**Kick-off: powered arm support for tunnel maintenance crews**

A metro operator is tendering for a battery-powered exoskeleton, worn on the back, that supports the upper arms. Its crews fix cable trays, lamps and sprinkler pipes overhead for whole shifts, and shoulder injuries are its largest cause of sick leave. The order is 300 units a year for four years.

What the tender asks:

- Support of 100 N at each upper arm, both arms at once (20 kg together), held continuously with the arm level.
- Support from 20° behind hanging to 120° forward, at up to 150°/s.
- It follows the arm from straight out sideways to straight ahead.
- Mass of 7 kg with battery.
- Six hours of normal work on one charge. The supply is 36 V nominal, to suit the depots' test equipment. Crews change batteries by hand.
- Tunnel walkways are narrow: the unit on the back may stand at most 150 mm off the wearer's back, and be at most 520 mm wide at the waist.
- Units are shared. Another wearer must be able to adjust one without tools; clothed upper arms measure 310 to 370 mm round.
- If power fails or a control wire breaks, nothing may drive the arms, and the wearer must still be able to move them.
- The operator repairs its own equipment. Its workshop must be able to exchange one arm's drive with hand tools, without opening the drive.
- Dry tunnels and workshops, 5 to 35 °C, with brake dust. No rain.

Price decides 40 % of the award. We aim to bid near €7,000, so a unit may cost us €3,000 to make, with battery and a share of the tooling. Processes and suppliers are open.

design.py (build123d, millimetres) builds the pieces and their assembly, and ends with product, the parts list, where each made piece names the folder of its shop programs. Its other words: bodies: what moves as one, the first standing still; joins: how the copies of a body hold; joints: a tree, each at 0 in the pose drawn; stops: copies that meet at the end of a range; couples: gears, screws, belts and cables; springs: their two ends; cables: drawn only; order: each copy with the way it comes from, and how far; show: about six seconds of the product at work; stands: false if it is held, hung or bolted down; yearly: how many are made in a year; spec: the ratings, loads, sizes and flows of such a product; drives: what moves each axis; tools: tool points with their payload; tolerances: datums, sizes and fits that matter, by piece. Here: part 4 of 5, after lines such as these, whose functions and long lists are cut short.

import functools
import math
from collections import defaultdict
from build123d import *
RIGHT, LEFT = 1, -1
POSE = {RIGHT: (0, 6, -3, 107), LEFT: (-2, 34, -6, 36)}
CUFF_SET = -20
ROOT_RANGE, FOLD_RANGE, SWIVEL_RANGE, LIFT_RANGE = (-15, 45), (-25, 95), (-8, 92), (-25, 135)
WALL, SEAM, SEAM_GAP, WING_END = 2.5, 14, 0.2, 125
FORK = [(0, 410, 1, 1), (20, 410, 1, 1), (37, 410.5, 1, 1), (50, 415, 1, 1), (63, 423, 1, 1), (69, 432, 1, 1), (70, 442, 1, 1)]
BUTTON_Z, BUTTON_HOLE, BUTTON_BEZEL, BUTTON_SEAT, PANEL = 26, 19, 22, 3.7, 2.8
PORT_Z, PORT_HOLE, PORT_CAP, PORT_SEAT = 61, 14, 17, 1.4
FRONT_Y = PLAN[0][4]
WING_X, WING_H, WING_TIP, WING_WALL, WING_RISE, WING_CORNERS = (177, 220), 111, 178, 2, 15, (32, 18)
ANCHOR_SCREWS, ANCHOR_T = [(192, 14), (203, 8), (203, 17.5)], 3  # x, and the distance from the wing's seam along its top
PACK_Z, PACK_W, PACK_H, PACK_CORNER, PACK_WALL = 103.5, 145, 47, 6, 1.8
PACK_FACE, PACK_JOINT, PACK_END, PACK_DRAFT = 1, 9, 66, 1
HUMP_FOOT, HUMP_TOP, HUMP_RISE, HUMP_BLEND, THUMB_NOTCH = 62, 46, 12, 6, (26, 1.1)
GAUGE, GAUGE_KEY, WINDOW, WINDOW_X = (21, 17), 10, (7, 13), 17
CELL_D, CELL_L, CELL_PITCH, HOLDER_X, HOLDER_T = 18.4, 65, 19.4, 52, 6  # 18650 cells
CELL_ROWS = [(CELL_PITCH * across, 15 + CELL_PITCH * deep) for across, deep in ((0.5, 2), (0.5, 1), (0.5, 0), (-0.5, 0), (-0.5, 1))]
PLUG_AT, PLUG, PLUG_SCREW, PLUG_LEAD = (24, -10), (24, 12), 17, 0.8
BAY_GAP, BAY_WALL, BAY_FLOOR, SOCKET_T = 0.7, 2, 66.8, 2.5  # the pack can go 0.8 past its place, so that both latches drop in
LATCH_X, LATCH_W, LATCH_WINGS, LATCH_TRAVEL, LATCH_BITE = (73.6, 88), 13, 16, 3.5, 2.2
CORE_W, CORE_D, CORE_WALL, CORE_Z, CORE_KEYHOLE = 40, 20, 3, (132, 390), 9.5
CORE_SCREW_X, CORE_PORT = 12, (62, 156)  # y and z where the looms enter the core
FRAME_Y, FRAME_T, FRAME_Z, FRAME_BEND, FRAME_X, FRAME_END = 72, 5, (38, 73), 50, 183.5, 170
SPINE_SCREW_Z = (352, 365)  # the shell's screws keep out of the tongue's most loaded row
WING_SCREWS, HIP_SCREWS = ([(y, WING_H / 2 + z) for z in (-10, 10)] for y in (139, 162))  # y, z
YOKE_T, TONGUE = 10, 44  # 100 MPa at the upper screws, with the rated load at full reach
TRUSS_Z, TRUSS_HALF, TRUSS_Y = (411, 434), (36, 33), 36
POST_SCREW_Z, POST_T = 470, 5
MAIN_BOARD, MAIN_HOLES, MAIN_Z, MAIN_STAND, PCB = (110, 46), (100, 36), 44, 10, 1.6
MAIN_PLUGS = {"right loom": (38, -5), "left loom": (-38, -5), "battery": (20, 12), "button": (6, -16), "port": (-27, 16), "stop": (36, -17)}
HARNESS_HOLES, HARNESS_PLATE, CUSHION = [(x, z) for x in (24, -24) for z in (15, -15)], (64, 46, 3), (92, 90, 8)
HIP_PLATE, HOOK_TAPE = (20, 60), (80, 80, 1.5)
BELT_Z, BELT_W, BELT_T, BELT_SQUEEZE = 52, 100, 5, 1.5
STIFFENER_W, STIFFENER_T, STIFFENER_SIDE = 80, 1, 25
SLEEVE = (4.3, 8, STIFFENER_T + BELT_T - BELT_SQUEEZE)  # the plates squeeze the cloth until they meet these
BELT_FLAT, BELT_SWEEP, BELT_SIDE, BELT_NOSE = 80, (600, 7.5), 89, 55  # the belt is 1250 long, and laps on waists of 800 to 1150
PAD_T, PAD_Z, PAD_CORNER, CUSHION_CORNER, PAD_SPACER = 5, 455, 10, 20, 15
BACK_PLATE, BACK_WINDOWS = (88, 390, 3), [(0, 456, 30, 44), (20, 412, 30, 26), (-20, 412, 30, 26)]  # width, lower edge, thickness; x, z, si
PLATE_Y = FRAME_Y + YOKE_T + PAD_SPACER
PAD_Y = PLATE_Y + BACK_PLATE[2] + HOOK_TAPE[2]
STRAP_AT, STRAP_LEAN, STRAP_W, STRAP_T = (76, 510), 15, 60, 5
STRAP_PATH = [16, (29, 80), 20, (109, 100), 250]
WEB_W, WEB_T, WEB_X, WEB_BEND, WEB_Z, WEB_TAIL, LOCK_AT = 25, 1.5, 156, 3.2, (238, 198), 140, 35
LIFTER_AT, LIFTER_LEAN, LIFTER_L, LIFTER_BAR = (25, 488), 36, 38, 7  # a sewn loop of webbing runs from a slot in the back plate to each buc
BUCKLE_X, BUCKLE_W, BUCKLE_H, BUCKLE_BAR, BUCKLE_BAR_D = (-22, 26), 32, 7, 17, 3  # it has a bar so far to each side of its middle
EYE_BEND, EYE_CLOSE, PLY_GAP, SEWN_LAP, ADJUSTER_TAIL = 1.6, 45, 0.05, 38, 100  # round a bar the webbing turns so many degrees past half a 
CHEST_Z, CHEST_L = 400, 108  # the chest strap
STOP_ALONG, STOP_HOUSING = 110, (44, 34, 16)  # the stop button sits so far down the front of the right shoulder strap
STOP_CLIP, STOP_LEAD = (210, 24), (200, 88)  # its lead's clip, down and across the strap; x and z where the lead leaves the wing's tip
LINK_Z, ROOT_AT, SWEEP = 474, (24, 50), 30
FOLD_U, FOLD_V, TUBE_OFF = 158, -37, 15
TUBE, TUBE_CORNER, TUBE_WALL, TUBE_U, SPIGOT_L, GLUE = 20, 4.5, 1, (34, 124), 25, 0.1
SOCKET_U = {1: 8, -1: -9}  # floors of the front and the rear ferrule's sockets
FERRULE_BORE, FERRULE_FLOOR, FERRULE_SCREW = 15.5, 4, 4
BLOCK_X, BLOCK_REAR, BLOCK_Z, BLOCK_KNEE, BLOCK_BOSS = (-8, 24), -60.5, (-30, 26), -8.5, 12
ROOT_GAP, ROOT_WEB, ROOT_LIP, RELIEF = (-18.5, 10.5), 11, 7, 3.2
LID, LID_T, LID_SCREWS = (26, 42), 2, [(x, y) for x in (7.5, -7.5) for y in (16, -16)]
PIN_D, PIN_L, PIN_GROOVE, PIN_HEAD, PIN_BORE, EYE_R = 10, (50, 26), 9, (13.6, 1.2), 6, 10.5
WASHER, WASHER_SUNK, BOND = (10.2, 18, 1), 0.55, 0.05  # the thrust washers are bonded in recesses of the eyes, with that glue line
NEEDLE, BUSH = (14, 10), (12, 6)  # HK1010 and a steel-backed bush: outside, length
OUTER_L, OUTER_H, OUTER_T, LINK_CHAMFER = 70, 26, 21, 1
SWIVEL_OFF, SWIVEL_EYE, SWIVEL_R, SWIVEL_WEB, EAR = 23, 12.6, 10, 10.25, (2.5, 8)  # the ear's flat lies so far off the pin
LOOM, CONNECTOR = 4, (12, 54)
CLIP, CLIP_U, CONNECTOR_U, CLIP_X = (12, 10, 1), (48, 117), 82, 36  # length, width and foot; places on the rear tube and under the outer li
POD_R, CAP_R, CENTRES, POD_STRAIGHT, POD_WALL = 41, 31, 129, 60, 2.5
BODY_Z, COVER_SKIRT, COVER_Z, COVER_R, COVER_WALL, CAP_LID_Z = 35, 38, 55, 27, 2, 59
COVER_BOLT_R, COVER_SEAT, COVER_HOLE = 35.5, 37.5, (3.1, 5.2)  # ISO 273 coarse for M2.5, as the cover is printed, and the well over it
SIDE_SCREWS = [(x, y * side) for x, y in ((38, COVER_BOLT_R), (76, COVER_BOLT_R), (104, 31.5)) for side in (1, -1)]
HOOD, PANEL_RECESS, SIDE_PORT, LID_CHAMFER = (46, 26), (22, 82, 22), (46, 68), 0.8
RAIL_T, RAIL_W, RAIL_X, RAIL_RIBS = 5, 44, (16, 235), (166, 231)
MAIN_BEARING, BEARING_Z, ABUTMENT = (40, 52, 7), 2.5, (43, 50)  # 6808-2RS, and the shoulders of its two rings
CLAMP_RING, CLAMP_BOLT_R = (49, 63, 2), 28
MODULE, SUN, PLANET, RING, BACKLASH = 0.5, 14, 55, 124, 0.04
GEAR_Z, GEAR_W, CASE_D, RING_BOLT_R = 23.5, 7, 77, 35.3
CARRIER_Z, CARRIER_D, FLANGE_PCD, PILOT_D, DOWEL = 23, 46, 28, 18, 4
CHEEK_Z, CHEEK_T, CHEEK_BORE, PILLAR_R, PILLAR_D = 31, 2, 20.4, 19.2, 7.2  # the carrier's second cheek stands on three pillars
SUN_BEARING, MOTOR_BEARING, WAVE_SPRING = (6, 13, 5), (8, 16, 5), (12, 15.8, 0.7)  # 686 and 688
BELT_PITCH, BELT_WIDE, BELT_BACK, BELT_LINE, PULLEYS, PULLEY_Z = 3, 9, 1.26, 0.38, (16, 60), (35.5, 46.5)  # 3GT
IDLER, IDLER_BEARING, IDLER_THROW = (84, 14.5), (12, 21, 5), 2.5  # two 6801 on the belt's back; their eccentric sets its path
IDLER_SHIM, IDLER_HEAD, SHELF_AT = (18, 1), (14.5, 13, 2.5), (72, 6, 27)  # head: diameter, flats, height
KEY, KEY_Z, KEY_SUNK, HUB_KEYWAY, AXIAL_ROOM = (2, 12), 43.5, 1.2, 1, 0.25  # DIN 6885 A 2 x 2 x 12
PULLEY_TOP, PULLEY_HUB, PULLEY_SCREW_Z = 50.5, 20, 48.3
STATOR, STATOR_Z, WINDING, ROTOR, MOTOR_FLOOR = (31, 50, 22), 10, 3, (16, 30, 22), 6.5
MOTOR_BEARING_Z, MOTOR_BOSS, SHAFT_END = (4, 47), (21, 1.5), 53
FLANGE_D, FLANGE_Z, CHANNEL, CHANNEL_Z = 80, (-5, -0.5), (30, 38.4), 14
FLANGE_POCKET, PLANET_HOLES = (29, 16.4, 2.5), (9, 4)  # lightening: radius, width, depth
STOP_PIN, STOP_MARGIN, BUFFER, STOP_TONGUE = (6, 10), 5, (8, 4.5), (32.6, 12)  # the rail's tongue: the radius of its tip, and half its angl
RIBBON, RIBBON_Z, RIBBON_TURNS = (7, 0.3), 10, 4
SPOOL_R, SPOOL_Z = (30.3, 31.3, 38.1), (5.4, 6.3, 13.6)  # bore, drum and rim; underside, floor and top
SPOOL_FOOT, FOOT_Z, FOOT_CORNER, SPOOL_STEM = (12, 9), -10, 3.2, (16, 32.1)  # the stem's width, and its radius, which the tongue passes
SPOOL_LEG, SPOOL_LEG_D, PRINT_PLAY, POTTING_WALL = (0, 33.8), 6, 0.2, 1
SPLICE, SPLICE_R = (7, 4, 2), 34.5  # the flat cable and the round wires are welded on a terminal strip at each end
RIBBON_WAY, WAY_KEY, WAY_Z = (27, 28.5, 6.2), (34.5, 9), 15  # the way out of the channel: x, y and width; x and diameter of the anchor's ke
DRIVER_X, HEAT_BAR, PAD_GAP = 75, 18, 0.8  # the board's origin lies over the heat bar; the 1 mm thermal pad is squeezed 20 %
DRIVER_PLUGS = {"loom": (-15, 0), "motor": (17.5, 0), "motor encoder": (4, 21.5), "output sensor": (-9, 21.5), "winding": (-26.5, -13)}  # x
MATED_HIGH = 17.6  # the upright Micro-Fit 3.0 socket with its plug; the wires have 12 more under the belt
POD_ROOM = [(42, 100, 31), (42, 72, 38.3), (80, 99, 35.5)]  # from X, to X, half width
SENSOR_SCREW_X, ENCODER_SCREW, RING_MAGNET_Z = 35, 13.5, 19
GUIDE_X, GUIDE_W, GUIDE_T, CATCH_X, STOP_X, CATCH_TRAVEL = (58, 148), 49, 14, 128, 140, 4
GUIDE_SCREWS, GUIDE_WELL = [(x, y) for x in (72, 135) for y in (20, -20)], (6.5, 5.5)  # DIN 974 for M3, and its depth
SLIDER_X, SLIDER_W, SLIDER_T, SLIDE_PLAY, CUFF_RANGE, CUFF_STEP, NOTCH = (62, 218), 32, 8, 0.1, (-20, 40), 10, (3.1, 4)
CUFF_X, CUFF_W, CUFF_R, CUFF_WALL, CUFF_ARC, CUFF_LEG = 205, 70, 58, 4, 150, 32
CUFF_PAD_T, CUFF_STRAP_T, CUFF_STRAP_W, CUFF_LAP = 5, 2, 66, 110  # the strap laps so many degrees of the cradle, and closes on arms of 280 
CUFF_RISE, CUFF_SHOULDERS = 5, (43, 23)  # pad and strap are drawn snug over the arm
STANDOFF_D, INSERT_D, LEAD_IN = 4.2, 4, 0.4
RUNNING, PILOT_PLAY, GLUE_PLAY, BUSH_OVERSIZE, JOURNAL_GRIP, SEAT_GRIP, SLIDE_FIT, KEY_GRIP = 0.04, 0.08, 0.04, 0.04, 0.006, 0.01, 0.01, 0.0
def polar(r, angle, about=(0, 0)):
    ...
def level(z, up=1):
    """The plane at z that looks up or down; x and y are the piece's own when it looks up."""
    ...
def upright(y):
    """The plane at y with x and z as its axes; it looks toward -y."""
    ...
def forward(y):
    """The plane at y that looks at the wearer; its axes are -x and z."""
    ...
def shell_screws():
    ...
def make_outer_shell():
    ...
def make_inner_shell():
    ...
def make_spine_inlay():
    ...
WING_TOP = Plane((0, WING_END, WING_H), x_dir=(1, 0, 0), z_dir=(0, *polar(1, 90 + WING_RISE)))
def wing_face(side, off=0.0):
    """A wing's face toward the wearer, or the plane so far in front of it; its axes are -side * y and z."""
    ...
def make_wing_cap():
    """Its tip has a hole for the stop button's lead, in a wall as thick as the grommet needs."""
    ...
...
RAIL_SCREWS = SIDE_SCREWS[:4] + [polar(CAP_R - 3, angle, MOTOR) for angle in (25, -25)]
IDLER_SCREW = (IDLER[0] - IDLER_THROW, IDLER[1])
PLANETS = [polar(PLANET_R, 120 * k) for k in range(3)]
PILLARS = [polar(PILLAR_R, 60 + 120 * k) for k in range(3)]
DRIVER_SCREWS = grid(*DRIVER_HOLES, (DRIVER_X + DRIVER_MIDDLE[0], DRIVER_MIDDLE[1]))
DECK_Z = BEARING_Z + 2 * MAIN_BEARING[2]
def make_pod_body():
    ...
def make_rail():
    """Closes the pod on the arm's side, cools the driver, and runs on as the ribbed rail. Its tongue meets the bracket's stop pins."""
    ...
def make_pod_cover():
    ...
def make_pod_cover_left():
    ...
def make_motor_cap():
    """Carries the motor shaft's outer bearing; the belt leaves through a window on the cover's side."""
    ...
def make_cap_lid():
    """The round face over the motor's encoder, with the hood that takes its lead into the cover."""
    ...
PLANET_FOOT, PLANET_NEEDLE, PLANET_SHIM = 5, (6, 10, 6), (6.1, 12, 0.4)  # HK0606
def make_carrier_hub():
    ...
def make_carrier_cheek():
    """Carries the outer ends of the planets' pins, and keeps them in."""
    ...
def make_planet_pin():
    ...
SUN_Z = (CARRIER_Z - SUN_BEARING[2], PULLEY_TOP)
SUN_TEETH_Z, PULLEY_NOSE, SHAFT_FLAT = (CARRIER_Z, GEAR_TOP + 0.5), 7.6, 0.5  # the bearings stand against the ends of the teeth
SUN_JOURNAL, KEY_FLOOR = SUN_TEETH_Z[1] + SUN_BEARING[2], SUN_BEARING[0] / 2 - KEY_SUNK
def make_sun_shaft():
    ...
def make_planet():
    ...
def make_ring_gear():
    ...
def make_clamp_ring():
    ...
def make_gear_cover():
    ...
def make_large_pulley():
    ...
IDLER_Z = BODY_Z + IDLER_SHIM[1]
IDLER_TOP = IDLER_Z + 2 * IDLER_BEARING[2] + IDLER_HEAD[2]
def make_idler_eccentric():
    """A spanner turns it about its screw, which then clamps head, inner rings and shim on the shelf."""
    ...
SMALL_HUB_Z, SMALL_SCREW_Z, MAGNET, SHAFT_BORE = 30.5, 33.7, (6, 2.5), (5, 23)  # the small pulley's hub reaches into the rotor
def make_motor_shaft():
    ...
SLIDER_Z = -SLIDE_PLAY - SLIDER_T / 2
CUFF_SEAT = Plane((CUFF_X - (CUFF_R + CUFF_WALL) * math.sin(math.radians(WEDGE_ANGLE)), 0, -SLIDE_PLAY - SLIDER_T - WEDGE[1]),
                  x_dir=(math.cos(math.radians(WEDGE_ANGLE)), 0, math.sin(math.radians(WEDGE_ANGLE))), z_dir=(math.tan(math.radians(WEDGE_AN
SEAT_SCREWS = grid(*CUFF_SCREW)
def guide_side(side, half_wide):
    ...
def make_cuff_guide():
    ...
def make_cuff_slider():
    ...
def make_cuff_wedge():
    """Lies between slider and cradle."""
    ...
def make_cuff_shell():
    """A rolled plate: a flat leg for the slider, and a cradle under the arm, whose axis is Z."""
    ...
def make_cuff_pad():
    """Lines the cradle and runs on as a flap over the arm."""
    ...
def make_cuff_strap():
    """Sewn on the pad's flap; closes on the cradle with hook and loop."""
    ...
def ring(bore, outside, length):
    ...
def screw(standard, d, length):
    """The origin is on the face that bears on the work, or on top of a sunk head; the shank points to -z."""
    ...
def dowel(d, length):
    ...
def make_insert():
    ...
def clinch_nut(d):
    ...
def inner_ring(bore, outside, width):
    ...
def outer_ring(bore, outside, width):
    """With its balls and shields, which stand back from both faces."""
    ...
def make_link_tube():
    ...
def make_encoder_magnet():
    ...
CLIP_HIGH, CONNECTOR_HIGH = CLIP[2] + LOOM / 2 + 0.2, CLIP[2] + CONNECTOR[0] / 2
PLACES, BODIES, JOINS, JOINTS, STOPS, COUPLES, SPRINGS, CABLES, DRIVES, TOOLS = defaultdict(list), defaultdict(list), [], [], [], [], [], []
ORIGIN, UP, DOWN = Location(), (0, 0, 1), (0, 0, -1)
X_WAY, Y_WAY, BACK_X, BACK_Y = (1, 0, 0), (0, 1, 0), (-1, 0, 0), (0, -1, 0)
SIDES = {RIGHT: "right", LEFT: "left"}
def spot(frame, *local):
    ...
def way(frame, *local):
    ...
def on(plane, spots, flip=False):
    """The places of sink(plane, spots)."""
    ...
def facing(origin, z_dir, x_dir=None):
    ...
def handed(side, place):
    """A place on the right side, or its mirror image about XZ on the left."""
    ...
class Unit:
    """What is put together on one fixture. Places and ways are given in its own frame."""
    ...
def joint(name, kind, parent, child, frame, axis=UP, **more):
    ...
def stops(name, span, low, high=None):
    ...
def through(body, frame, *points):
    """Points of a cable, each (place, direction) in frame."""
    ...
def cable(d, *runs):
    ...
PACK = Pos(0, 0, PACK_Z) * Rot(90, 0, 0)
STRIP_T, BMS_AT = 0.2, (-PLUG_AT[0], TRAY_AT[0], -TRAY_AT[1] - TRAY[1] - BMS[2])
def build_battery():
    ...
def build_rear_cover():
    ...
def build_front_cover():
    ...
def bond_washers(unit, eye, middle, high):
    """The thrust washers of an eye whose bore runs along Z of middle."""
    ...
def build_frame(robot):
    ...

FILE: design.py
def close_covers(robot):
    robot.put("Yoke post", ORIGIN, BACK_Y, 60)
    robot.screws("Button screw", 4, 10, on(upright(HEAD_REAR - POST_T + 3), [(0, POST_SCREW_Z)]), 60)
    robot.take(build_front_cover(), Y_WAY, 160)
    robot.screws("Button screw", 4, 10, on(forward(FRAME_Y + YOKE_T + WALL), [(0, z) for z in SPINE_SCREW_Z]), 25)
    robot.take(build_rear_cover(), BACK_Y, 160)
    robot.screws("Button screw", 3, 8, [upright(y - WALL).location * Pos(x, z) for x, z, y in shell_screws()], 40)
    for side, name in SIDES.items():
        end = Unit(f"{name} wing end", "back")
        cap = end.put("Wing cap" if side == RIGHT else "Wing cap left")
        tops, out = [(side * x, y) for x, y in ANCHOR_SCREWS], tuple(WING_TOP.z_dir)
        end.put("Insert", on(WING_TOP, tops), out, 15, (cap, "press"))  # knurled, and melted in
        end.put("Strap anchor", WING_TOP.offset(ANCHOR_T / 2).location * Rot(0, 90 - 90 * side, 0), out, 15)
        end.screws("Button screw", 3, 8, on(WING_TOP.offset(ANCHOR_T), tops))
        if side == RIGHT:  # for the stop button's lead
            end.put("Grommet", forward(WING_TIP).location * Pos(-STOP_LEAD[0], STOP_LEAD[1]), Y_WAY, 10, (cap, "press"))
        robot.take(end, Y_WAY, 60)
        robot.screws("Sunk screw", 4, 16, on(wing_face(side), [(-side * y, z) for y, z in WING_SCREWS]))


# ---- Harness ----
def behind_waist(path, thickness, y):
    """The place of a band whose flat middle lies against the plane at y."""
    return upright(y).location * Pos(0, BELT_Z) * on_band(path, thickness, path.index(BELT_FLAT), BELT_FLAT / 2).location.inverse()


def fit_belt(robot):
    girdle, place = Unit("hip belt", "back"), behind_waist(BELT_PATH, BELT_T, FRONT_Y + STIFFENER_T)
    belt = girdle.put("Waist belt", place)
    girdle.put("Belt stiffener", behind_waist(STIFFENER_PATH, STIFFENER_T, FRONT_Y), BACK_Y, 120, (belt, "sew"))
    tapes = [place * on_band(BELT_PATH, BELT_T, 0, (k + 0.5) * (HOOK_TAPE[0] + 5)).location for k in (0, 1)]
    girdle.put("Hook tape", tapes, UP, BELT_W, (belt, "sew"))
    robot.take(girdle, Y_WAY, 120)
    hips = [("Hip plate", wing_face(side).location * Pos(-side * HIP_SCREWS[0][0], WING_H / 2), HIP_HOLES, 25, -side * (BELT_SIDE / 2 - HIP_ALONG)) for side in SIDES]
    for piece, face, holes, length, ahead_by in (("Harness plate", forward(FRONT_Y).location * Pos(0, BELT_Z), HARNESS_HOLES, 20, 0), *hips):
        inward = way(face, *UP)
        robot.put("Harness sleeve", [face * Pos(x, y) for x, y in holes], inward, 10)
        robot.put(piece, face * Pos(0, 0, SLEEVE[2]), inward, 15)
        robot.screws("Sunk screw", 4, length, [face * Pos(x, y, SLEEVE[2] + HARNESS_PLATE[2]) for x, y in holes])
        middle = face * Pos(ahead_by, BELT_Z - face.position.Z, STIFFENER_T + BELT_T)
        robot.put("Cushion", middle, inward, 15, (belt, "glue"))  # on hook and loop


def on_strap(along, across=0):
    """A place on the right shoulder strap's outer face, so far down its front; its x points up the strap."""
    return PLACES["Shoulder strap"][0] * on_band(STRAP_PATH, STRAP_T, len(STRAP_PATH) - 1, along).location * Pos(0, across)


def fit_vest(robot):
    """The frame hangs from the shoulder straps by two lifters, whose buckles set its height on the back and let it go."""
    holes = [(x, PAD_Z + z) for x, z in HARNESS_HOLES]
    robot.put("Pad spacer", on(forward(FRAME_Y + YOKE_T), holes), Y_WAY, 20)
    plate = robot.put("Back plate", forward(PLATE_Y).location * Pos(0, PAD_Z), Y_WAY, 15)
    robot.screws("Sunk screw", 4, 25, on(forward(PLATE_Y + BACK_PLATE[2]), holes))
    tape = robot.put("Hook tape", forward(PLATE_Y + BACK_PLATE[2]).location * Pos(0, BACK_PLATE[1] + HOOK_TAPE[1] / 2 + 2), Y_WAY, 10, (plate, "glue"))
    vest = Unit("vest", "back")
    pad = vest.put("Back pad", forward(PAD_Y).location * Pos(0, PAD_Z), join=(tape, "glue"))  # hook and loop
    vest.put("Cushion", forward(PAD_Y + PAD_T).location * Pos(0, PAD_Z), Y_WAY, 15, (pad, "glue"))  # hook and loop
    straps, lifters = {}, []
    for side in SIDES:
        x, z = polar(side, 90 + STRAP_LEAN * side)
        straps[side] = vest.put("Shoulder strap", facing((side * STRAP_AT[0], PAD_Y + PAD_T, STRAP_AT[1]), Y_WAY, (side * x, 0, side * z)), UP, 60, (pad, "sew"))
        x, z = polar(1, 90 - LIFTER_LEAN * side)
        rising = facing((side * LIFTER_AT[0], PAD_Y, LIFTER_AT[1]), BACK_Y, (x, 0, z))
        adjuster = Unit(f"{SIDES[side]} adjuster", "back", rising * Pos(LIFTER_L + PLY / 2 + BUCKLE_BAR, 0, 0))
        buckle = adjuster.put("Buckle")
        standing = Pos(BUCKLE_BAR + EYE_RUN, 0, 0) * Rot(180, 0, 0) * on_band(TAB_PATH, WEB_T, 2, 0).location.inverse()
        tab = adjuster.put("Buckle tab", standing, join=(straps[side], "sew"), in_place="threaded")  # it twists to lie along the strap
        JOINS.append([buckle, tab, "clamp"])
        vest.take(adjuster, (0, -1, 1), 60)
        lifters.append((rising * Pos(LIFTER_L, 0, 2 * (EYE_BEND + WEB_T)) * Rot(0, 180, 0), buckle))
    vest.put("Stop button", on_strap(STOP_ALONG), Y_WAY, 15, (straps[RIGHT], "glue"))
    vest.put("Loom clip", on_strap(*STOP_CLIP), Y_WAY, 15, (straps[RIGHT], "glue"))
    chest = Unit("chest strap", "back", forward(STRAP_FRONT).location * Pos(0, CHEST_Z))
    buckle = chest.put("Buckle")
    for side, piece, how in ((RIGHT, "Chest loop", "sew"), (LEFT, "Chest webbing", "clamp")):
        webbing = chest.put(piece, Rot(0, 0, 90 - 90 * side) * Pos(-BUCKLE_BAR - CHEST_L, 0, 0), join=(straps[side], "sew"), in_place="threaded")
        JOINS.append([buckle, webbing, how])
    vest.take(chest, Y_WAY, 15)
    robot.take(vest, UP, 400)
    for place, buckle in lifters:
        robot.put("Lifter webbing", place, join=(buckle, "sew"), in_place="threaded")
    for side in SIDES:
        webbing = robot.put("Side webbing", facing((side * WEB_X, STRAP_FRONT + WEB_T, WEB_Z[0]), BACK_Y, DOWN), join=(straps[side], "sew"), in_place="threaded")
        run = Vector(0, WEB_RUN.X, WEB_RUN.Y).normalized()
        lock = facing(Vector(side * BAR.X, BAR.Y, BAR.Z) + run * LOCK_AT, run.cross(Vector(1, 0, 0)), run)
        robot.put("Ladder lock", lock, join=(webbing, "clamp"), along=webbing)


# ---- Pod ----
LEAD_CLIP = facing((POD_ROOM[0][1], -19.5, SHELF_AT[2]), BACK_X, UP)  # keeps the encoder's lead outside the belt


def at_z(z, spots=((0, 0),)):
    return on(level(z), spots)


def build_pod(side, bracket_frame, pod_frame, carrier):
    """carrier: the angle at which the bracket, and the planets' carrier on it, stands in the pod."""
    name = SIDES[side]
    housing, fixed, sun_body, rotor_body = (f"{name} {body}" for body in ("pod", "bracket", "sun", "rotor"))
    pod, turned_back = Unit(f"{name} drive", housing, pod_frame), Rot(0, 0, carrier)
    body = pod.put("Pod body")
    main = pod.bearings(6808, [Pos(0, 0, BEARING_Z + k * MAIN_BEARING[2]) for k in (0, 1)], UP, fixed, housing)
    pod.put("Clamp ring", ORIGIN, UP, 30)
    pod.screws("Sunk screw", 2.5, 6, at_z(DECK_Z + CLAMP_RING[2], CLAMP_SCREWS), 30)

    output = Unit(f"{name} output", fixed, bracket_frame)
    hub = output.put("Carrier hub")
    output.put("Ring magnet", Pos(0, 0, RING_MAGNET_Z), UP, 20, (hub, "glue"))
    output.put("Dowel", at_z(BEARING_Z - 6.5, FLANGE_DOWELS), DOWN, 15, (hub, "press"))
    output.put("Planet pin", at_z(0, PLANETS), UP, 20, (hub, "press"))
    pod.take(output, UP, 50)
    JOINS.extend(join for inner, outer in main for join in ([inner, hub, "press"], [outer, body, "press"]))
    pod.put("Output sensor", Pos(SENSOR_SCREW_X, 0, DECK_Z + CLAMP_RING[2]), UP, 25)
    pod.screws("Cap screw", 2, 6, at_z(DECK_Z + CLAMP_RING[2] + 1.6, [(SENSOR_SCREW_X, 0)]), 30)

    # The small bearings are pressed on their shafts by their inner rings, and then slide into their seats
    sun_turn = Rot(0, 0, 180 / SUN * (1 - PLANET % 2) + carrier * (1 + RING / SUN))
    ring_gear = pod.put("Ring gear", ORIGIN, UP, 25)
    pinion = Unit(f"{name} pinion", sun_body, pod_frame)
    sun = pinion.put("Sun shaft", sun_turn)
    lower, = pinion.bearings(686, [Pos(0, 0, SUN_Z[0])], DOWN, sun_body, fixed, 15)
    pod.take(pinion, UP, 30)
    for k, (x, y) in enumerate(PLANETS):
        wheel_body, centre = f"{name} planet {k + 1}", turned_back * Pos(x, y)
        pod.put("Planet shim", centre * Pos(0, 0, CARRIER_Z), UP, 30, body=fixed)
        wheel = Unit(f"{name} wheel {k + 1}", wheel_body, pod_frame * centre)
        planet = wheel.put("Planet", Rot(0, 0, (carrier + 120 * k) * (1 - RING / PLANET) - carrier))
        wheel.put("Planet needle bearing", Pos(0, 0, GEAR_Z + (GEAR_W - PLANET_NEEDLE[2]) / 2), UP, 15, (planet, "press"))
        pod.take(wheel, UP, 35)
        pod.put("Planet shim", centre * Pos(0, 0, CHEEK_Z - PLANET_SHIM[2]), UP, 25, body=fixed)
        joint(wheel_body, "hinge", fixed, wheel_body, wheel.frame * Pos(0, 0, GEAR_Z), (0, 0, side))
        COUPLES.append({"follows": wheel_body, "drive": f"{name} lift", "ratio": RING / PLANET, "between": [planet, ring_gear]})
    pod.put("Carrier cheek", turned_back, UP, 25, body=fixed)
    pod.screws("Sunk screw", 3, 8, [turned_back * place for place in at_z(CHEEK_Z + CHEEK_T, PILLARS)], body=fixed)
    upper, = pod.bearings(686, [Pos(0, 0, SUN_TEETH_Z[1])], UP, sun_body, housing, 25)  # the shaft is backed through the hub's bore
    pod.put("Gear cover", ORIGIN, UP, 30)
    pod.screws("Cap screw", 2.5, 16, at_z(BODY_Z, RING_SCREWS))
    pod.put("Key", sun_turn * Pos(KEY_FLOOR, 0, KEY_Z), way(sun_turn, 1, 0, 0), 6, (sun, "press"), sun_body)
    large = pod.put("Large pulley", sun_turn, UP, 25, body=sun_body)
    pod.screws("Set screw", 3, 6, [sun_turn * facing((KEY_FLOOR + KEY[0] + 6, 0, PULLEY_SCREW_Z), X_WAY)], body=sun_body)

    motor = Pos(*MOTOR)
    stator = pod.put("Motor stator", motor * Pos(0, 0, STATOR_Z), UP, 35, (body, "glue"))
    pod.put("Loom clip", LEAD_CLIP, BACK_X, 10, (body, "glue"))
    spindle = Unit(f"{name} spindle", rotor_body, pod_frame * motor)
    shaft = spindle.put("Motor shaft")
    rotor = spindle.put("Motor rotor", Pos(0, 0, STATOR_Z), UP, 45, (shaft, "glue"))
    small = spindle.put("Small pulley", ORIGIN, UP, 30)
    spindle.screws("Set screw", 3, 4, [facing((MOTOR_BEARING[0] / 2 - SHAFT_FLAT + 4, 0, SMALL_SCREW_Z), X_WAY)])
    foot, head = (spindle.bearings(688, [Pos(0, 0, z)], out, rotor_body, housing, 15)[0] for z, out in zip(MOTOR_BEARING_Z, (DOWN, UP)))
    JOINS.extend([inner, journal, "press"] for (inner, outer), journal in ((lower, sun), (upper, sun), (foot, shaft), (head, shaft)))
    spindle.put("Encoder magnet", Pos(0, 0, SHAFT_END - MAGNET[1]), UP, 10, (shaft, "glue"))
    pod.take(spindle, UP, 40)
    belt = pod.put("Toothed belt", in_place="wound")  # an endless belt, laid slack over both pulleys before the idler is set
    pod.put("Wave spring", motor * Pos(0, 0, MOTOR_BEARING_Z[1] + MOTOR_BEARING[2]), UP, 10)
    top = Unit(f"{name} motor top", housing, pod_frame)
    top.put("Motor cap")
    top.put("Motor encoder", motor * Pos(0, 0, COVER_Z), UP, 10)
    top.screws("Pan screw", 2, 4, at_z(COVER_Z + 1, ENCODER_SCREWS))
    pod.take(top, UP, 30)
    pod.screws("Cap screw", 2, 20, at_z(COVER_Z - 5, CAP_SCREWS))
    roller, idler_body = Unit(f"{name} tensioner", housing, pod_frame * Pos(*IDLER)), f"{name} idler"
    eccentric = roller.put("Idler eccentric")
    rollers = roller.bearings(6801, [Pos(0, 0, IDLER_Z + k * IDLER_BEARING[2]) for k in (1, 0)], DOWN, housing, idler_body, 15)
    JOINS.extend([inner, eccentric, "press"] for inner, outer in rollers)
    roller.put("Idler shim", Pos(0, 0, BODY_Z), DOWN, 5)
    pod.take(roller, UP, 20)
    pod.screws("Button screw", 4, 20, at_z(IDLER_TOP, [IDLER_SCREW]))

    # Flat cable, spool and anchor are made up and greased on the bench, and go in with the cable wound
    drum = Unit(f"{name} cable drum", fixed, bracket_frame * Rot(0, 0, 90 - 90 * side))
    spool = drum.put("Ribbon spool")
    drum.put("Splice terminal", Pos(0, -SPLICE_R, SPLICE_Z), DOWN, 15, (spool, "glue"))
    pod.take(drum, DOWN, 30)
    tail = Unit(f"{name} cable tail", housing, pod_frame * Pos(0, 0, (RAIL_T + WAY_Z) / 2) * Rot(90 - 90 * side, 0, 0))
    anchor = tail.put("Ribbon anchor")
    tail.put("Splice terminal", facing((WAY_KEY[0], -RIBBON_WAY[1], 0), Y_WAY, UP), X_WAY, 15, (anchor, "glue"))
    pod.take(tail, DOWN, 20)

    # The leads are plugged into the driver while the rail stands off by their service loops
    base = Unit(f"{name} base plate", housing, pod_frame)
    rail = base.put("Rail")
    base.put("Thermal pad", Pos(DRIVER_X, 0, RAIL_T - PAD_GAP), UP, 10, (rail, "glue"))
    base.put("Driver board", Pos(DRIVER_X, 0, RAIL_T), UP, 10)
    base.screws("Button screw", 2.5, 6, at_z(RAIL_T + PCB, DRIVER_SCREWS))
    pod.take(base, DOWN, 50)
    pod.screws("Sunk screw", 3, 10, on(level(0, -1), RAIL_SCREWS, True))

    elbow = Unit(f"{name} flange", fixed, bracket_frame)
    bracket = elbow.put("Pod bracket" if side == RIGHT else "Pod bracket left")
    stop_spots = [(x, side * y) for x, y in STOP_PINS]
    for place, pin in zip(at_z(FLANGE_Z[0] + STOP_PIN[1] - BUFFER[1], stop_spots), elbow.put("Stop pin", at_z(FLANGE_Z[0], stop_spots), UP, 20, (bracket, "press"))):
        elbow.put("Stop buffer", place, UP, 15, (pin, "press"))
    bond_washers(elbow, bracket, facing((0, 0, -SWIVEL_OFF), Y_WAY), SWIVEL_EYE)
    pod.take(elbow, DOWN, 30)
    pod.screws("Cap screw", 4, 12, [turned_back * place for place in on(level(FLANGE_SEAT, -1), FLANGE_SCREWS, True)], 50, fixed)
    pod.put("Spool screw", turned_back * facing((SPOOL_LEG[0], side * SPOOL_LEG[1], FLANGE_Z[0] + FLANGE_POCKET[2]), DOWN), DOWN, 20, body=fixed)
    pod.put("Pod cover" if side == RIGHT else "Pod cover left", ORIGIN, UP, 30)
    pod.screws("Cap screw", 2.5, 6, at_z(COVER_SEAT, END_SCREWS + SIDE_SCREWS), 30)
    pod.put("Cap lid", ORIGIN, UP, 10)
    pod.screws("Sunk screw", 2, 8, at_z(CAP_LID_Z, CAP_LID_SCREWS))

    lift = f"{name} lift"
    joint(lift, "hinge", fixed, housing, pod_frame, (0, 0, side), range=[end - POSE[side][3] for end in LIFT_RANGE])
    joint(sun_body, "hinge", housing, sun_body, pod_frame * Pos(0, 0, GEAR_Z), (0, 0, side))
    joint(rotor_body, "hinge", housing, rotor_body, pod_frame * motor * Pos(0, 0, STATOR_Z), (0, 0, side))
    joint(idler_body, "hinge", housing, idler_body, roller.frame * Pos(0, 0, IDLER_Z), (0, 0, side))
    COUPLES.append({"follows": idler_body, "drive": sun_body, "between": [rollers[0][1], large], "belt": belt, "crossed": True})
    COUPLES.append({"follows": sun_body, "drive": lift, "ratio": -1 - RING / SUN, "between": [sun, planet], "planet": True})
    COUPLES.append({"follows": rotor_body, "drive": sun_body, "between": [small, large], "belt": belt})
    # 3.75 x 9.86 = 37:1 in all at 92 %: 0.78 N m at 5.2 A continuous, 1.05 N m at the driver's 7 A limit, and 1110 rpm at 180 degrees a second.
    # The rated load asks 20 to 26 N m with the arm level. The belt, which bears 180 N, then pulls 102 N at most, and 137 N at the peak
    DRIVES.append({"joint": lift, "by": [stator, rotor], "rated": 26, "peak": 35, "speed": 180, "brake": False})
    return pod, bracket


def fit_cuff(robot, side, pod_frame):
    name = SIDES[side]
    housing, cuff_body, catch_body = f"{name} pod", f"{name} cuff", f"{name} catch"
    slid = Pos(CUFF_SET, 0, 0)
    arm = slid * CUFF_SEAT.location * Pos(0, side * CUFF_LEG / 2, CUFF_WALL + CUFF_R) * facing((0, 0, 0), (side, 0, 0), DOWN)
    cuff = Unit(f"{name} arm rest", cuff_body, pod_frame)
    slider = cuff.put("Cuff slider", slid)
    guide = cuff.put("Cuff guide", ORIGIN, DOWN, 20, body=housing)
    pin = cuff.put("Dowel", Pos(STOP_X, 0, -GUIDE_T), DOWN, 20, (guide, "press"), housing)
    catch_at = guide_side(-side, GUIDE_W / 2).location * Pos(CATCH_X, 0)
    catch = [cuff.enter("Catch body", catch_at, housing), cuff.enter("Catch pin", catch_at, catch_body)]
    cuff.step(catch, (0, -side, 0), 20)
    cuff.put("Cuff wedge", slid, DOWN, 20)
    shell = cuff.put("Cuff shell", arm, DOWN, 20)
    for spots, length in ((SEAT_SCREWS[:2], 16), (SEAT_SCREWS[2:], 20)):
        cuff.screws("Sunk screw", 4, length, [slid * place for place in on(CUFF_SEAT.offset(CUFF_WALL), spots)])
    sleeve = Unit(f"{name} sleeve", cuff_body, pod_frame * arm)
    pad = sleeve.put("Cuff pad", facing((-CUFF_R, -CUFF_RISE, 0), (1, 0, 0), (0, -1, 0)), join=(shell, "glue"))
    lap_start = Rot(0, 0, CUFF_ARC - CUFF_LAP) * facing((CUFF_R + CUFF_WALL + CUFF_STRAP_T, 0, 0), (-1, 0, 0), (0, 1, 0))
    strap = sleeve.put("Cuff strap", lap_start, UP, CUFF_W + 5, (pad, "sew"))
    JOINS.append([strap, shell, "glue"])  # hook and loop, on a patch that is stuck to the cradle
    cuff.take(sleeve, tuple(CUFF_SEAT.x_dir), CUFF_W + 5)
    robot.take(cuff, way(pod_frame, *DOWN), 30)
    robot.screws("Cap screw", 3, 12, [pod_frame * place for place in on(level(GUIDE_WELL[1] - GUIDE_T, -1), GUIDE_SCREWS, True)], body=housing)
    joint(catch_body, "slide", housing, catch_body, pod_frame * catch_at, range=[0, CATCH_TRAVEL], holds_by=catch)
    span = [end - CUFF_SET for end in CUFF_RANGE]
    joint(cuff_body, "slide", housing, cuff_body, pod_frame * Pos(CATCH_X, 0, SLIDER_Z), (1, 0, 0), range=span, after={catch_body: CATCH_TRAVEL},
          holds_by=[catch[1], slider])
    stops(cuff_body, span, (slider, pin))
    TOOLS.append({"on": shell, "at": spot(pod_frame * arm, 0, 0, 0), "payload_kg": 10})


# ---- Link chain ----
def pin_hinge(unit, middle, piece, eye_body, set_screw):
    """Drops the pin through lugs and eye as far as its head, and locks it."""
    unit.put(piece, middle, UP, 70, body=eye_body)
    unit.screws("Set screw", 4, 5, [set_screw * Pos(0, 0, PIN_GROOVE / 2 + 5)], body=eye_body)


def tube_front(u):
    """The rear tube's front face, with its x along the tube."""
    return facing((*swung((u, FOLD_V - TUBE_OFF + TUBE / 2), SWEEP), -TUBE_OFF), polar(1, SWEEP + 90), polar(1, SWEEP))


LINK_CLIP = facing((CLIP_X, 4, -OUTER_H / 2), DOWN, X_WAY)


def fit_arm(robot, side):
    name, (root_angle, fold_angle, swivel_angle, lift_angle) = SIDES[side], POSE[side]
    inner, outer, fixed, housing = (f"{name} {body}" for body in ("inner link", "outer link", "bracket", "pod"))
    left = "" if side == RIGHT else " left"
    root = Pos(side * ROOT_AT[0], ROOT_AT[1], LINK_Z) * Rot(0, 0, 90 - side * (90 - root_angle))
    fold = root * Rot(0, 0, side * SWEEP) * Pos(FOLD_U, side * FOLD_V)
    link = fold * Rot(0, 0, side * fold_angle)
    swivel = link * Pos(OUTER_L, 0) * Rot(0, 0, side * swivel_angle)
    bracket_frame = swivel * Pos(0, -side * SWIVEL_OFF) * Rot(side * 90, 0, 0)
    carrier = side * (90 - lift_angle)
    pod_frame = bracket_frame * Rot(0, 0, -carrier)
    along_tubes = (*polar(1, side * SWEEP), 0)

    bars = Unit(f"{name} bars", inner, root)
    block = bars.put("Root block" + left)
    for z, out in ((sum(ROOT_GAP) / 2 + PIN_L[0] / 2 - NEEDLE[1], UP), (BLOCK_Z[0], DOWN)):
        bars.put("Hinge needle bearing", Pos(0, 0, z), out, 25, (block, "press"))
    bars.put("Root lid", handed(side, LID_PLANE.offset(-LID_T).location), way(handed(side, LID_PLANE.location), *UP), 10)
    bars.screws("Sunk screw", 2, 6, [handed(side, place) for place in on(LID_PLANE, LID_SCREWS)])
    tubes = []
    for which, piece in ((1, "Front ferrule"), (-1, "Rear ferrule")):
        socket = tube_plane(which, SOCKET_U[which])
        spigot = bars.put(piece, handed(side, socket.location), along_tubes, 60)
        bars.screws("Cap screw", 4, 10, [handed(side, place) for place in on(socket.offset(FERRULE_FLOOR), FERRULE_SCREWS)], 90)
        tubes.append(bars.put("Link tube", handed(side, tube_plane(which, TUBE_U[0]).location), along_tubes, 120, (spigot, "glue")))
    knee = Unit(f"{name} knee", inner, fold)
    knuckle = knee.put("Fold knuckle" + left)
    for z, out in ((PIN_L[0] / 2 - NEEDLE[1], UP), (-PIN_L[0] / 2, DOWN)):
        knee.put("Hinge needle bearing", Pos(0, 0, z), out, 20, (knuckle, "press"))
    JOINS.extend([tube, knuckle, "glue"] for tube in tubes)
    bars.take(knee, along_tubes, 40)
    for piece, runs in (("Loom clip", CLIP_U), ("Loom connector", [CONNECTOR_U])):
        places = [handed(side, tube_front(u)) for u in runs]
        bars.put(piece, places, way(places[0], *UP), 15, (tubes[1], "glue"))
    robot.take(bars, way(root, 0, -side, 0), 80)
    pin_hinge(robot, root * Pos(0, 0, sum(ROOT_GAP) / 2), "Hinge pin", "back", eye_screw_plane(side).offset(-ROOT_WEB).location)

    upside = link * Rot(90 - 90 * side, 0, 0)
    arm = Unit(f"{name} short link", outer, upside)
    bar = arm.put("Outer link")
    for z, out in ((SWIVEL_LUG, UP), (-SWIVEL_LUG - BUSH[1], DOWN)):
        arm.put("Swivel bush", Pos(OUTER_L, 0, z), out, 15, (bar, "press"))
    bond_washers(arm, bar, ORIGIN, OUTER_H)
    clip_at = upside.inverse() * link * handed(side, LINK_CLIP)
    arm.put("Loom clip", clip_at, way(clip_at, *UP), 10, (bar, "glue"))
    robot.take(arm, way(fold, 1, 0, 0), 40)
    pin_hinge(robot, link, "Hinge pin", outer, link * facing((0, 0, 0), (0, -side, 0)))

    pod, bracket = build_pod(side, bracket_frame, pod_frame, carrier)
    robot.take(pod, way(swivel, 1, 0, 0), 60)
    pin_hinge(robot, swivel, "Swivel pin", fixed, swivel * facing((0, 0, 0), X_WAY))
    fit_cuff(robot, side, pod_frame)

    # The three hinges are upright, so that no weight turns them, and free: they follow the wearer's shoulder, and end on flat faces
    for hinge, parent, child, frame, span, pose, pair in (("root", "back", inner, root, ROOT_RANGE, root_angle, (block, "Yoke head-1")),
                                                          ("fold", inner, outer, fold, FOLD_RANGE, fold_angle, (bar, knuckle)),
                                                          ("swivel", outer, fixed, swivel, SWIVEL_RANGE, swivel_angle, (bracket, bar))):
        span = [end - pose for end in span]
        joint(f"{name} {hinge}", "hinge", parent, child, frame, (0, 0, side), range=span)
        stops(f"{name} {hinge}", span, pair)
    lay_loom(side, root, fold, link, swivel)
    lay_pod_leads(side, bracket_frame, pod_frame)


# ---- Cables ----
BOARD_FACE = FRAME_Y + FRAME_T - MAIN_STAND - PCB
PLUG_HIGH, VH_PITCH, RIBBON_LEAVES = 7, 3.96, -54  # the flat cable leaves the channel's wall at this angle in the pod


def main_plug(name):
    return MAIN_PLUGS[name][0], BOARD_FACE - PLUG_HIGH, MAIN_Z + MAIN_PLUGS[name][1]


def driver_plug(name):
    return DRIVER_X + DRIVER_PLUGS[name][0], DRIVER_PLUGS[name][1], RAIL_T + PCB + PLUG_HIGH


def flipped(side, *points):
    """Points of a cable on the right arm, or their mirror image on the left."""
    return [((x, side * y, z), (a, side * b, c)) for (x, y, z), (a, b, c) in points]


def over(place, high, along=0):
    """The point of a cable that lies so high over a clip's foot."""
    return spot(place, along, 0, high), way(place, *X_WAY)


def lay_loom(side, root, fold, link, swivel):
    """The loom is laid from outside with its plugs on, and snaps into its clips. The pod's own lead meets it in the connector on the rear tube."""
    inner, outer, fixed = (f"{SIDES[side]} {body}" for body in ("inner link", "outer link", "bracket"))
    x, y, z = main_plug("right loom")
    lane, (port_y, port_z), under_head = LOOM / 2 + 1, CORE_PORT, (FRAME_Y - LOOM, HEAD_Z[0] - 2 * LOOM)
    spine = [((x, y, z), BACK_Y), ((x + 14, y - 14, z), X_WAY), ((85, 50, 78), UP), ((85, 52, 106), UP), ((56, 58, 144), (-1, 0, 0.8)),
             ((CORE_W / 2 + 4, port_y, port_z), BACK_X), ((CORE_W / 2 - CORE_WALL, port_y, port_z), BACK_X), ((lane, port_y, port_z + 15), UP),
             ((lane, port_y, CORE_Z[1] - 5), UP), ((lane, 65, FORK[0][1]), UP), ((lane, under_head[0], TRUSS_Z[1] - 1), UP), ((lane + 15, *under_head), X_WAY),
             ((ROOT_AT[0] + 4, *under_head), X_WAY)]
    socket, plug = (over(tube_front(CONNECTOR_U), CONNECTOR_HIGH, end * CONNECTOR[1] / 2) for end in (-1, 1))
    near, far = (over(tube_front(u), CLIP_HIGH) for u in CLIP_U)
    cable(LOOM, through("back", ORIGIN, *[((side * x, y, z), (side * a, b, c)) for (x, y, z), (a, b, c) in spine]),
          through(inner, root, *flipped(side, ((31, -2, -32), (0.7, -0.7, 0)), near, socket)))
    foot = -SWIVEL_OFF - FOOT_Z
    cable(LOOM, through(inner, root, *flipped(side, plug, far)),
          through(inner, fold, *flipped(side, ((-6, 17, -30), (0.95, 0.3, 0)))),
          through(outer, link, *flipped(side, over(LINK_CLIP, CLIP_HIGH), ((OUTER_L - 15, 11, -25), (0.85, 0.2, -0.5)))),
          through(fixed, swivel, *flipped(side, ((0, -4, PORT[1]), BACK_Y), ((0, foot, PORT[1]), BACK_Y), ((0, -SWIVEL_OFF - SPLICE_Z, PORT[1]), BACK_Y))))

def lay_pod_leads(side, bracket_frame, pod_frame):
    """The flat cable stands on edge in the channel. It winds out from the spool's drum to the anchor, and its turns tighten as the arm lifts."""
    fixed, housing = f"{SIDES[side]} bracket", f"{SIDES[side]} pod"
    near, far = SPOOL_R[1] + RIBBON[1], CHANNEL[1] - RIBBON[1]
    sweep, count = 360 * RIBBON_TURNS + RIBBON_LEAVES + POSE[side][3], 12 * RIBBON_TURNS

    def coil(start, steps):
        turns = [(near + (far - near) * k / count, start + sweep * k / count) for k in steps]
        return flipped(side, *[((*polar(r, angle), RIBBON_Z), (*polar(1, angle + 90), 0)) for r, angle in turns])

    groove = -SPOOL_R[1] - 0.5
    up_the_stem = flipped(side, ((0, SPLICE[1] / 2 - SPLICE_R, SPLICE_Z + 0.5), (0, 1, 2)), ((0, groove, 0), UP), ((0, groove, SPOOL_Z[1]), UP))
    potted = lambda x: ((x, -RIBBON_WAY[1], RIBBON_Z), X_WAY)
    cable(RIBBON[1], through(fixed, bracket_frame, *up_the_stem, *coil(-90, [0.25, *range(1, count // 2)])),
          through(housing, pod_frame, *coil(-POSE[side][3], range(count // 2, count + 1)), *flipped(side, potted(ANCHOR_MOUTH), potted(WAY_KEY[0] - SPLICE[1] / 2))))
    x, y, z = driver_plug("loom")
    mated = RAIL_T + PCB + MATED_HIGH
    cable(3, through(housing, pod_frame, *flipped(side, potted(WAY_KEY[0] + SPLICE[1] / 2), potted(POD_ROOM[0][0] + 6), ((x, -RIBBON_WAY[1], mated - 2), UP),
                                                  ((x, -13, mated + 10), Y_WAY), ((x, y, mated - 1), DOWN), ((x, y, z), DOWN))))
    x, y, z = driver_plug("motor")
    winding, top = CENTRES - STATOR[1] / 2 + 2.5, STATOR_Z + STATOR[2] + WINDING / 2
    for y in (-VH_PITCH, 0, VH_PITCH):  # the three phases, each with a service loop
        cable(2, through(housing, pod_frame, ((winding, y, top), BACK_X), ((x - 18, y, top), BACK_X), ((x - 24.5, y, top - 6.5), DOWN), ((x - 18, y, top - 13), X_WAY),
                         ((x - 7, y, top - 13), X_WAY), ((x, y, z), DOWN)))
    x, y, z = driver_plug("winding")
    cable(1.2, through(housing, pod_frame, ((winding, -2, top - 0.5), BACK_X), ((winding - 8, -2, top - 4), BACK_X), ((x + 30, y - 12, top - 5), BACK_X),
                       ((x + 8, y - 6, top - 4), (-1, 1, -0.3)), ((x, y, z), DOWN)))
    hole, (x, y, z) = CENTRES - HOOD[0] + 13, spot(LEAD_CLIP, 0, 0, CLIP_HIGH)
    cable(1.6, through(housing, pod_frame, ((CENTRES - 7, 0, COVER_Z + 1.4), BACK_X), ((hole + 1, 0, COVER_Z + 1.4), BACK_X), ((hole - 6.5, -1.5, COVER_Z - 3.5), (-0.25, -0.65, -0.7)),
                       ((x - 2, y + 5, PULLEY_Z[1] + 1.5), (0.3, -1, -0.3)), ((x, y, PULLEY_Z[1] - 5), DOWN), ((x, y, z - 3), DOWN), ((x - 8, y + 3, z - 10), (-1, 0.6, 0)),
                       ((DRIVER_X - 3, y + 22, z - 9.5), (0, 1, 0.15)), ((DRIVER_X + 2, 15, z - 6), (0.4, 1, 0)), (driver_plug("motor encoder"), DOWN)))
    cable(1.6, through(housing, pod_frame, ((SENSOR_SCREW_X + 9.5, 0, DECK_Z + 4.5), X_WAY), ((DRIVER_X - 22, 8, SHELF_AT[2] - 2), Y_WAY), ((DRIVER_X - 24, 25, SHELF_AT[2]), Y_WAY),
                       ((DRIVER_X - 11, 30, SHELF_AT[2] - 2), (0.6, -0.7, -0.4)), (driver_plug("output sensor"), DOWN)))


def lay_back_cables():
    """The rear cover's leads have service loops, so that they are plugged in while it stands 100 off."""
    x, y, z = main_plug("battery")
    for off in (-2, 2):  # plus and minus
        start = (PLUG_AT[0] + off, BAY_FLOOR + BAY_WALL + SOCKET_T / 2, PACK_Z + PLUG_AT[1] - PLUG[1] / 2 - 1)
        cable(2.2, through("back", ORIGIN, (start, DOWN), ((*start[:2], z + 24), DOWN), ((start[0], y + 4, z + 16), BACK_Y), ((start[0], 16, z + 16), BACK_Y),
                           ((x + off + 2, 8, z + 8), DOWN), ((x + off, 16, z), Y_WAY), ((x + off, y, z), Y_WAY)))
    x, y, z = main_plug("button")
    cable(3, through("back", ORIGIN, ((0, BUTTON_SEAT + 32, BUTTON_Z), Y_WAY), ((-11, 47, z - 2), BACK_X), ((-62, 50, z - 2), BACK_X), ((-74, 38, z - 8), BACK_Y),
                     ((-62, 26, z - 14), X_WAY), ((x - 36, 38, z - 16), (1, 0.3, 0)), ((x - 6, 44, z - 8), (0.7, 0.4, 0.6)), ((x, y, z), Y_WAY)))
    x, y, z = main_plug("port")
    cable(3, through("back", ORIGIN, ((0, PORT_SEAT + 18, PORT_Z), Y_WAY), ((-12, 32, z + 5), BACK_X), ((-62, 42, z + 8), BACK_X), ((-76, 29, z + 2), BACK_Y),
                     ((-62, 16, z - 4), X_WAY), ((x - 14, 18, z - 4), (1, 0.3, 0)), ((x, 38, z), Y_WAY), ((x, y, z), Y_WAY)))
    lay_stop_lead()
    lay_pack_leads()


def lay_stop_lead():
    """It is plugged on the main board before the covers close, and comes out of the right wing's tip. Its bow lets the straps be adjusted."""
    (x, y, z), (out, high), clip = main_plug("stop"), STOP_LEAD, on_strap(*STOP_CLIP)
    cable(LOOM, through("back", ORIGIN, ((x, y, z), BACK_Y), ((x + 14, y - 14, z), X_WAY), ((105, 48, z), X_WAY), ((150, 58, z + 3), (0.85, 0.5, 0.1)),
                        ((182, 88, 48), (0.55, 0.75, 0.35)), ((out, 130, 76), (0, 0.9, 0.4)), ((out, WING_TIP - 10, high), Y_WAY),
                        ((out, WING_TIP + 4, high), Y_WAY), ((out, WING_TIP + 52, high - 14), Y_WAY), over(clip, CLIP_HIGH, -50), over(clip, CLIP_HIGH),
                        over(on_strap(STOP_ALONG), STOP_HOUSING[2] / 2, -STOP_HOUSING[0] / 2)))


def lay_pack_leads():
    """All end on the protection board's open face, which looks toward the case's floor."""
    (first, deep), (last, shallow), (middle, lane, face) = CELL_ROWS[0], CELL_ROWS[-1], BMS_AT
    lead = lambda d, *points: cable(d, through("battery", PACK, *points))
    pad = lambda x, y, way_in, over: [((x - way_in * over, y, face - over), (way_in, 0, 0)), ((x, y, face), UP)]
    lead(1.8, ((CELL_L + 1, first, -deep), BACK_Y), ((HOLDER_X + 4, lane + 2, 4 - deep), BACK_X), ((PLUG_AT[0], lane + 3, 4 - deep), BACK_X),
         ((PLUG_AT[0] - PLUG[0] / 2 - 1, lane + 4, 4 - deep), BACK_X), *pad(middle + 16, lane + 4, -1, 5.5))
    lead(1.8, ((-CELL_L - 1, last, -shallow), DOWN), ((-HOLDER_X - 4, last, -deep - 2), X_WAY), *pad(middle - 18, last, 1, 5.5))
    for k, (across, depth) in enumerate(CELL_ROWS):  # a balance lead from each joint between two cells
        plus, inward = 1 if k % 2 else -1, -math.copysign(1, across)
        down_the_middle = [((-2 - k, 0, -below - CELL_PITCH / 4), DOWN) for below in sorted({depth, shallow})] if k else []
        past_the_tray = [((-2 - k, -1, face), DOWN)] if k else []
        lead(0.8, ((-0.6 * plus, across + 4.4 * inward, -depth), (0, inward, 0)), *down_the_middle, *past_the_tray,
             ((-2 - k, -4, face - 3), BACK_Y), ((-2 - k, -7, face), UP))
        if k + 1 < len(CELL_ROWS):
            x, y, z = plus * (CELL_L + 1), (across + CELL_ROWS[k + 1][0]) / 2, -(depth + CELL_ROWS[k + 1][1]) / 2
            over_the_plug = [((end, last + k, 4 - deep), BACK_X) for end in (PLUG_AT[0] + PLUG[0] / 2 + 1, PLUG_AT[0] - PLUG[0] / 2 - 1) if plus > 0]
            lead(0.8, ((x, y, z), DOWN), ((x + plus * 0.3, last + k, 8 - deep), DOWN), ((plus * (HOLDER_X + 4), last + k, 1 - deep), (-plus, 0, 0)),
                 ((plus * (HOLDER_X - 4), last + k, 1 - deep), (-plus, 0, 0)), *over_the_plug, *pad(middle + 12 * plus, last + k, -plus, 3))
    floor, tail = PACK_WALL - PACK_END + 1.2, PLUG_AT[0] - PLUG[0] / 2
    for y in (lane - 4, lane - 1.5):  # the plug's plus and minus, with a service loop along the floor
        lead(1.8, ((tail, y, floor), BACK_X), ((middle - 14, y, floor), BACK_X), ((middle - 19.5, y, floor + 5.5), UP), ((middle - 14, y, floor + 10), X_WAY),
             ((middle + 2, y, floor + 6), X_WAY), *pad(middle + 20, y, 1, 5.5))
    lead(1.6, ((-GAUGE[0] / 2, 0, HUMP_RISE - PACK_FACE - 6), DOWN), ((-3, -4, 0), X_WAY), ((14, -4, -1), X_WAY), ((21, -11, -1), BACK_Y), ((14, -18, -2), BACK_X),
         ((6, -19.8, -15), DOWN), ((6, -19.8, -40), DOWN), ((6, -19.8, face + 1), DOWN), ((-2, -17, face - 6), (-1, 0.3, 0)), *pad(middle + 6, lane - 5, -1, 5))


ROBOT = Unit("exoskeleton", "back")
build_frame(ROBOT)
for arm_side in SIDES:
    fit_arm(ROBOT, arm_side)
close_covers(ROBOT)
fit_belt(ROBOT)
fit_vest(ROBOT)
ROBOT.take(build_battery(), (0, -1, 0), 90, aside={f"Latch-{k}": [side * LATCH_TRAVEL, 0, 0] for k, side in enumerate(SIDES, 1)})
lay_back_cables()

if __name__ == "__main__":
    assembly = Compound(children=[
        *[at * make_outer_shell() for at in PLACES["Outer shell"]],  # Outer shell
        *[at * make_inner_shell() for at in PLACES["Inner shell"]],  # Inner shell
        *[at * make_wing_cap() for at in PLACES["Wing cap"]],  # Wing cap
        *[at * make_wing_cap_left() for at in PLACES["Wing cap left"]],  # Wing cap left
        *[at * make_spine_inlay() for at in PLACES["Spine inlay"]],  # Spine inlay
        *[at * make_spine_core() for at in PLACES["Spine core"]],  # Spine core
        *[at * make_waist_frame() for at in PLACES["Waist frame"]],  # Waist frame
        *[at * make_yoke_plate() for at in PLACES["Yoke plate"]],  # Yoke plate
        *[at * make_yoke_head() for at in PLACES["Yoke head"]],  # Yoke head
        *[at * make_truss_block() for at in PLACES["Truss block"]],  # Truss block
        *[at * make_yoke_post() for at in PLACES["Yoke post"]],  # Yoke post
        *[at * make_main_board() for at in PLACES["Main board"]],  # Main board
        *[at * make_driver_board() for at in PLACES["Driver board"]],  # Driver board
        *[at * make_battery_case() for at in PLACES["Battery case"]],  # Battery case
        *[at * make_battery_face() for at in PLACES["Battery face"]],  # Battery face
        *[at * make_cell_holder() for at in PLACES["Cell holder"]],  # Cell holder
        *[at * make_board_tray() for at in PLACES["Board tray"]],  # Board tray
        *[at * make_battery_bay() for at in PLACES["Battery bay"]],  # Battery bay
        *[at * make_latch() for at in PLACES["Latch"]],  # Latch
        *[at * make_latch_spring() for at in PLACES["Latch spring"]],  # Latch spring
        *[at * make_ejector_spring() for at in PLACES["Ejector spring"]],  # Ejector spring
        *[at * make_waist_belt() for at in PLACES["Waist belt"]],  # Waist belt
        *[at * make_belt_stiffener() for at in PLACES["Belt stiffener"]],  # Belt stiffener
        *[at * make_back_plate() for at in PLACES["Back plate"]],  # Back plate
        *[at * make_back_pad() for at in PLACES["Back pad"]],  # Back pad
        *[at * make_cushion() for at in PLACES["Cushion"]],  # Cushion
        *[at * make_shoulder_strap() for at in PLACES["Shoulder strap"]],  # Shoulder strap
        *[at * make_side_webbing() for at in PLACES["Side webbing"]],  # Side webbing
        *[at * make_lifter_webbing() for at in PLACES["Lifter webbing"]],  # Lifter webbing
        *[at * make_buckle_tab() for at in PLACES["Buckle tab"]],  # Buckle tab
        *[at * make_chest_webbing() for at in PLACES["Chest webbing"]],  # Chest webbing
        *[at * make_chest_loop() for at in PLACES["Chest loop"]],  # Chest loop
        *[at * make_harness_plate() for at in PLACES["Harness plate"]],  # Harness plate
        *[at * make_hip_plate() for at in PLACES["Hip plate"]],  # Hip plate
        *[at * make_strap_anchor() for at in PLACES["Strap anchor"]],  # Strap anchor
        *[at * make_root_block() for at in PLACES["Root block"]],  # Root block
        *[at * make_root_block_left() for at in PLACES["Root block left"]],  # Root block left
        *[at * make_root_lid() for at in PLACES["Root lid"]],  # Root lid
        *[at * make_front_ferrule() for at in PLACES["Front ferrule"]],  # Front ferrule
        *[at * make_rear_ferrule() for at in PLACES["Rear ferrule"]],  # Rear ferrule
        *[at * make_fold_knuckle() for at in PLACES["Fold knuckle"]],  # Fold knuckle
        *[at * make_fold_knuckle_left() for at in PLACES["Fold knuckle left"]],  # Fold knuckle left
        *[at * make_outer_link() for at in PLACES["Outer link"]],  # Outer link
        *[at * make_hinge_pin() for at in PLACES["Hinge pin"]],  # Hinge pin
        *[at * make_swivel_pin() for at in PLACES["Swivel pin"]],  # Swivel pin
        *[at * make_pod_bracket() for at in PLACES["Pod bracket"]],  # Pod bracket
        *[at * make_pod_bracket_left() for at in PLACES["Pod bracket left"]],  # Pod bracket left
        *[at * make_ribbon_spool() for at in PLACES["Ribbon spool"]],  # Ribbon spool
        *[at * make_ribbon_anchor() for at in PLACES["Ribbon anchor"]],  # Ribbon anchor
        *[at * make_pod_body() for at in PLACES["Pod body"]],  # Pod body
        *[at * make_rail() for at in PLACES["Rail"]],  # Rail
        *[at * make_pod_cover() for at in PLACES["Pod cover"]],  # Pod cover
        *[at * make_pod_cover_left() for at in PLACES["Pod cover left"]],  # Pod cover left
        *[at * make_motor_cap() for at in PLACES["Motor cap"]],  # Motor cap
        *[at * make_cap_lid() for at in PLACES["Cap lid"]],  # Cap lid
        *[at * make_carrier_hub() for at in PLACES["Carrier hub"]],  # Carrier hub
        *[at * make_carrier_cheek() for at in PLACES["Carrier cheek"]],  # Carrier cheek
        *[at * make_planet_pin() for at in PLACES["Planet pin"]],  # Planet pin
        *[at * make_sun_shaft() for at in PLACES["Sun shaft"]],  # Sun shaft
        *[at * make_planet() for at in PLACES["Planet"]],  # Planet
        *[at * make_ring_gear() for at in PLACES["Ring gear"]],  # Ring gear
        *[at * make_clamp_ring() for at in PLACES["Clamp ring"]],  # Clamp ring
        *[at * make_gear_cover() for at in PLACES["Gear cover"]],  # Gear cover
        *[at * make_large_pulley() for at in PLACES["Large pulley"]],  # Large pulley
        *[at * make_motor_shaft() for at in PLACES["Motor shaft"]],  # Motor shaft
        *[at * make_idler_eccentric() for at in PLACES["Idler eccentric"]],  # Idler eccentric
        *[at * make_cuff_guide() for at in PLACES["Cuff guide"]],  # Cuff guide
        *[at * make_cuff_slider() for at in PLACES["Cuff slider"]],  # Cuff slider
        *[at * make_cuff_wedge() for at in PLACES["Cuff wedge"]],  # Cuff wedge
        *[at * make_cuff_shell() for at in PLACES["Cuff shell"]],  # Cuff shell
        *[at * make_cuff_pad() for at in PLACES["Cuff pad"]],  # Cuff pad
        *[at * make_cuff_strap() for at in PLACES["Cuff strap"]],  # Cuff strap
        *[at * inner_ring(*SUN_BEARING) for at in PLACES["Bearing 686 inner ring"]],  # Bearing 686 inner ring
        *[at * outer_ring(*SUN_BEARING) for at in PLACES["Bearing 686 outer ring"]],  # Bearing 686 outer ring
        *[at * inner_ring(*MOTOR_BEARING) for at in PLACES["Bearing 688 inner ring"]],  # Bearing 688 inner ring
        *[at * outer_ring(*MOTOR_BEARING) for at in PLACES["Bearing 688 outer ring"]],  # Bearing 688 outer ring
        *[at * inner_ring(*IDLER_BEARING) for at in PLACES["Bearing 6801 inner ring"]],  # Bearing 6801 inner ring
        *[at * outer_ring(*IDLER_BEARING) for at in PLACES["Bearing 6801 outer ring"]],  # Bearing 6801 outer ring
        *[at * inner_ring(*MAIN_BEARING) for at in PLACES["Bearing 6808 inner ring"]],  # Bearing 6808 inner ring
        *[at * outer_ring(*MAIN_BEARING) for at in PLACES["Bearing 6808 outer ring"]],  # Bearing 6808 outer ring
        *[at * screw("TAPPING", 2.2, 9.5) for at in PLACES["Bay screw"]],  # Bay screw
        *[at * screw("TAPPING", 2.2, 6.5) for at in PLACES["Spool screw"]],  # Spool screw
        *[at * make_insert() for at in PLACES["Insert"]],  # Insert
        *[at * clinch_nut(4) for at in PLACES["Clinch nut M4"]],  # Clinch nut M4
        *[at * clinch_nut(5) for at in PLACES["Clinch nut M5"]],  # Clinch nut M5
        *[at * ring(3, STANDOFF_D, MAIN_STAND) for at in PLACES["Standoff"]],  # Standoff
        *[at * dowel(DOWEL, 12) for at in PLACES["Dowel"]],  # Dowel
        *[at * make_encoder_magnet() for at in PLACES["Encoder magnet"]],  # Encoder magnet
        *[at * ring(SLEEVE[0], 10, PAD_SPACER) for at in PLACES["Pad spacer"]],  # Pad spacer
        *[at * ring(*SLEEVE) for at in PLACES["Harness sleeve"]],  # Harness sleeve
        *[at * ring(PIN_D + RUNNING, *NEEDLE) for at in PLACES["Hinge needle bearing"]],  # Hinge needle bearing
        *[at * ring(PLANET_NEEDLE[0] + RUNNING, *PLANET_NEEDLE[1:]) for at in PLACES["Planet needle bearing"]],  # Planet needle bearing
        *[at * ring(PIN_D + RUNNING, BUSH[0] + BUSH_OVERSIZE, BUSH[1]) for at in PLACES["Swivel bush"]],  # Swivel bush
        *[at * ring(*WASHER) for at in PLACES["Thrust washer"]],  # Thrust washer
        *[at * ring(*PLANET_SHIM) for at in PLACES["Planet shim"]],  # Planet shim
        *[at * ring(*WAVE_SPRING) for at in PLACES["Wave spring"]],  # Wave spring
        *[at * make_link_tube() for at in PLACES["Link tube"]],  # Link tube
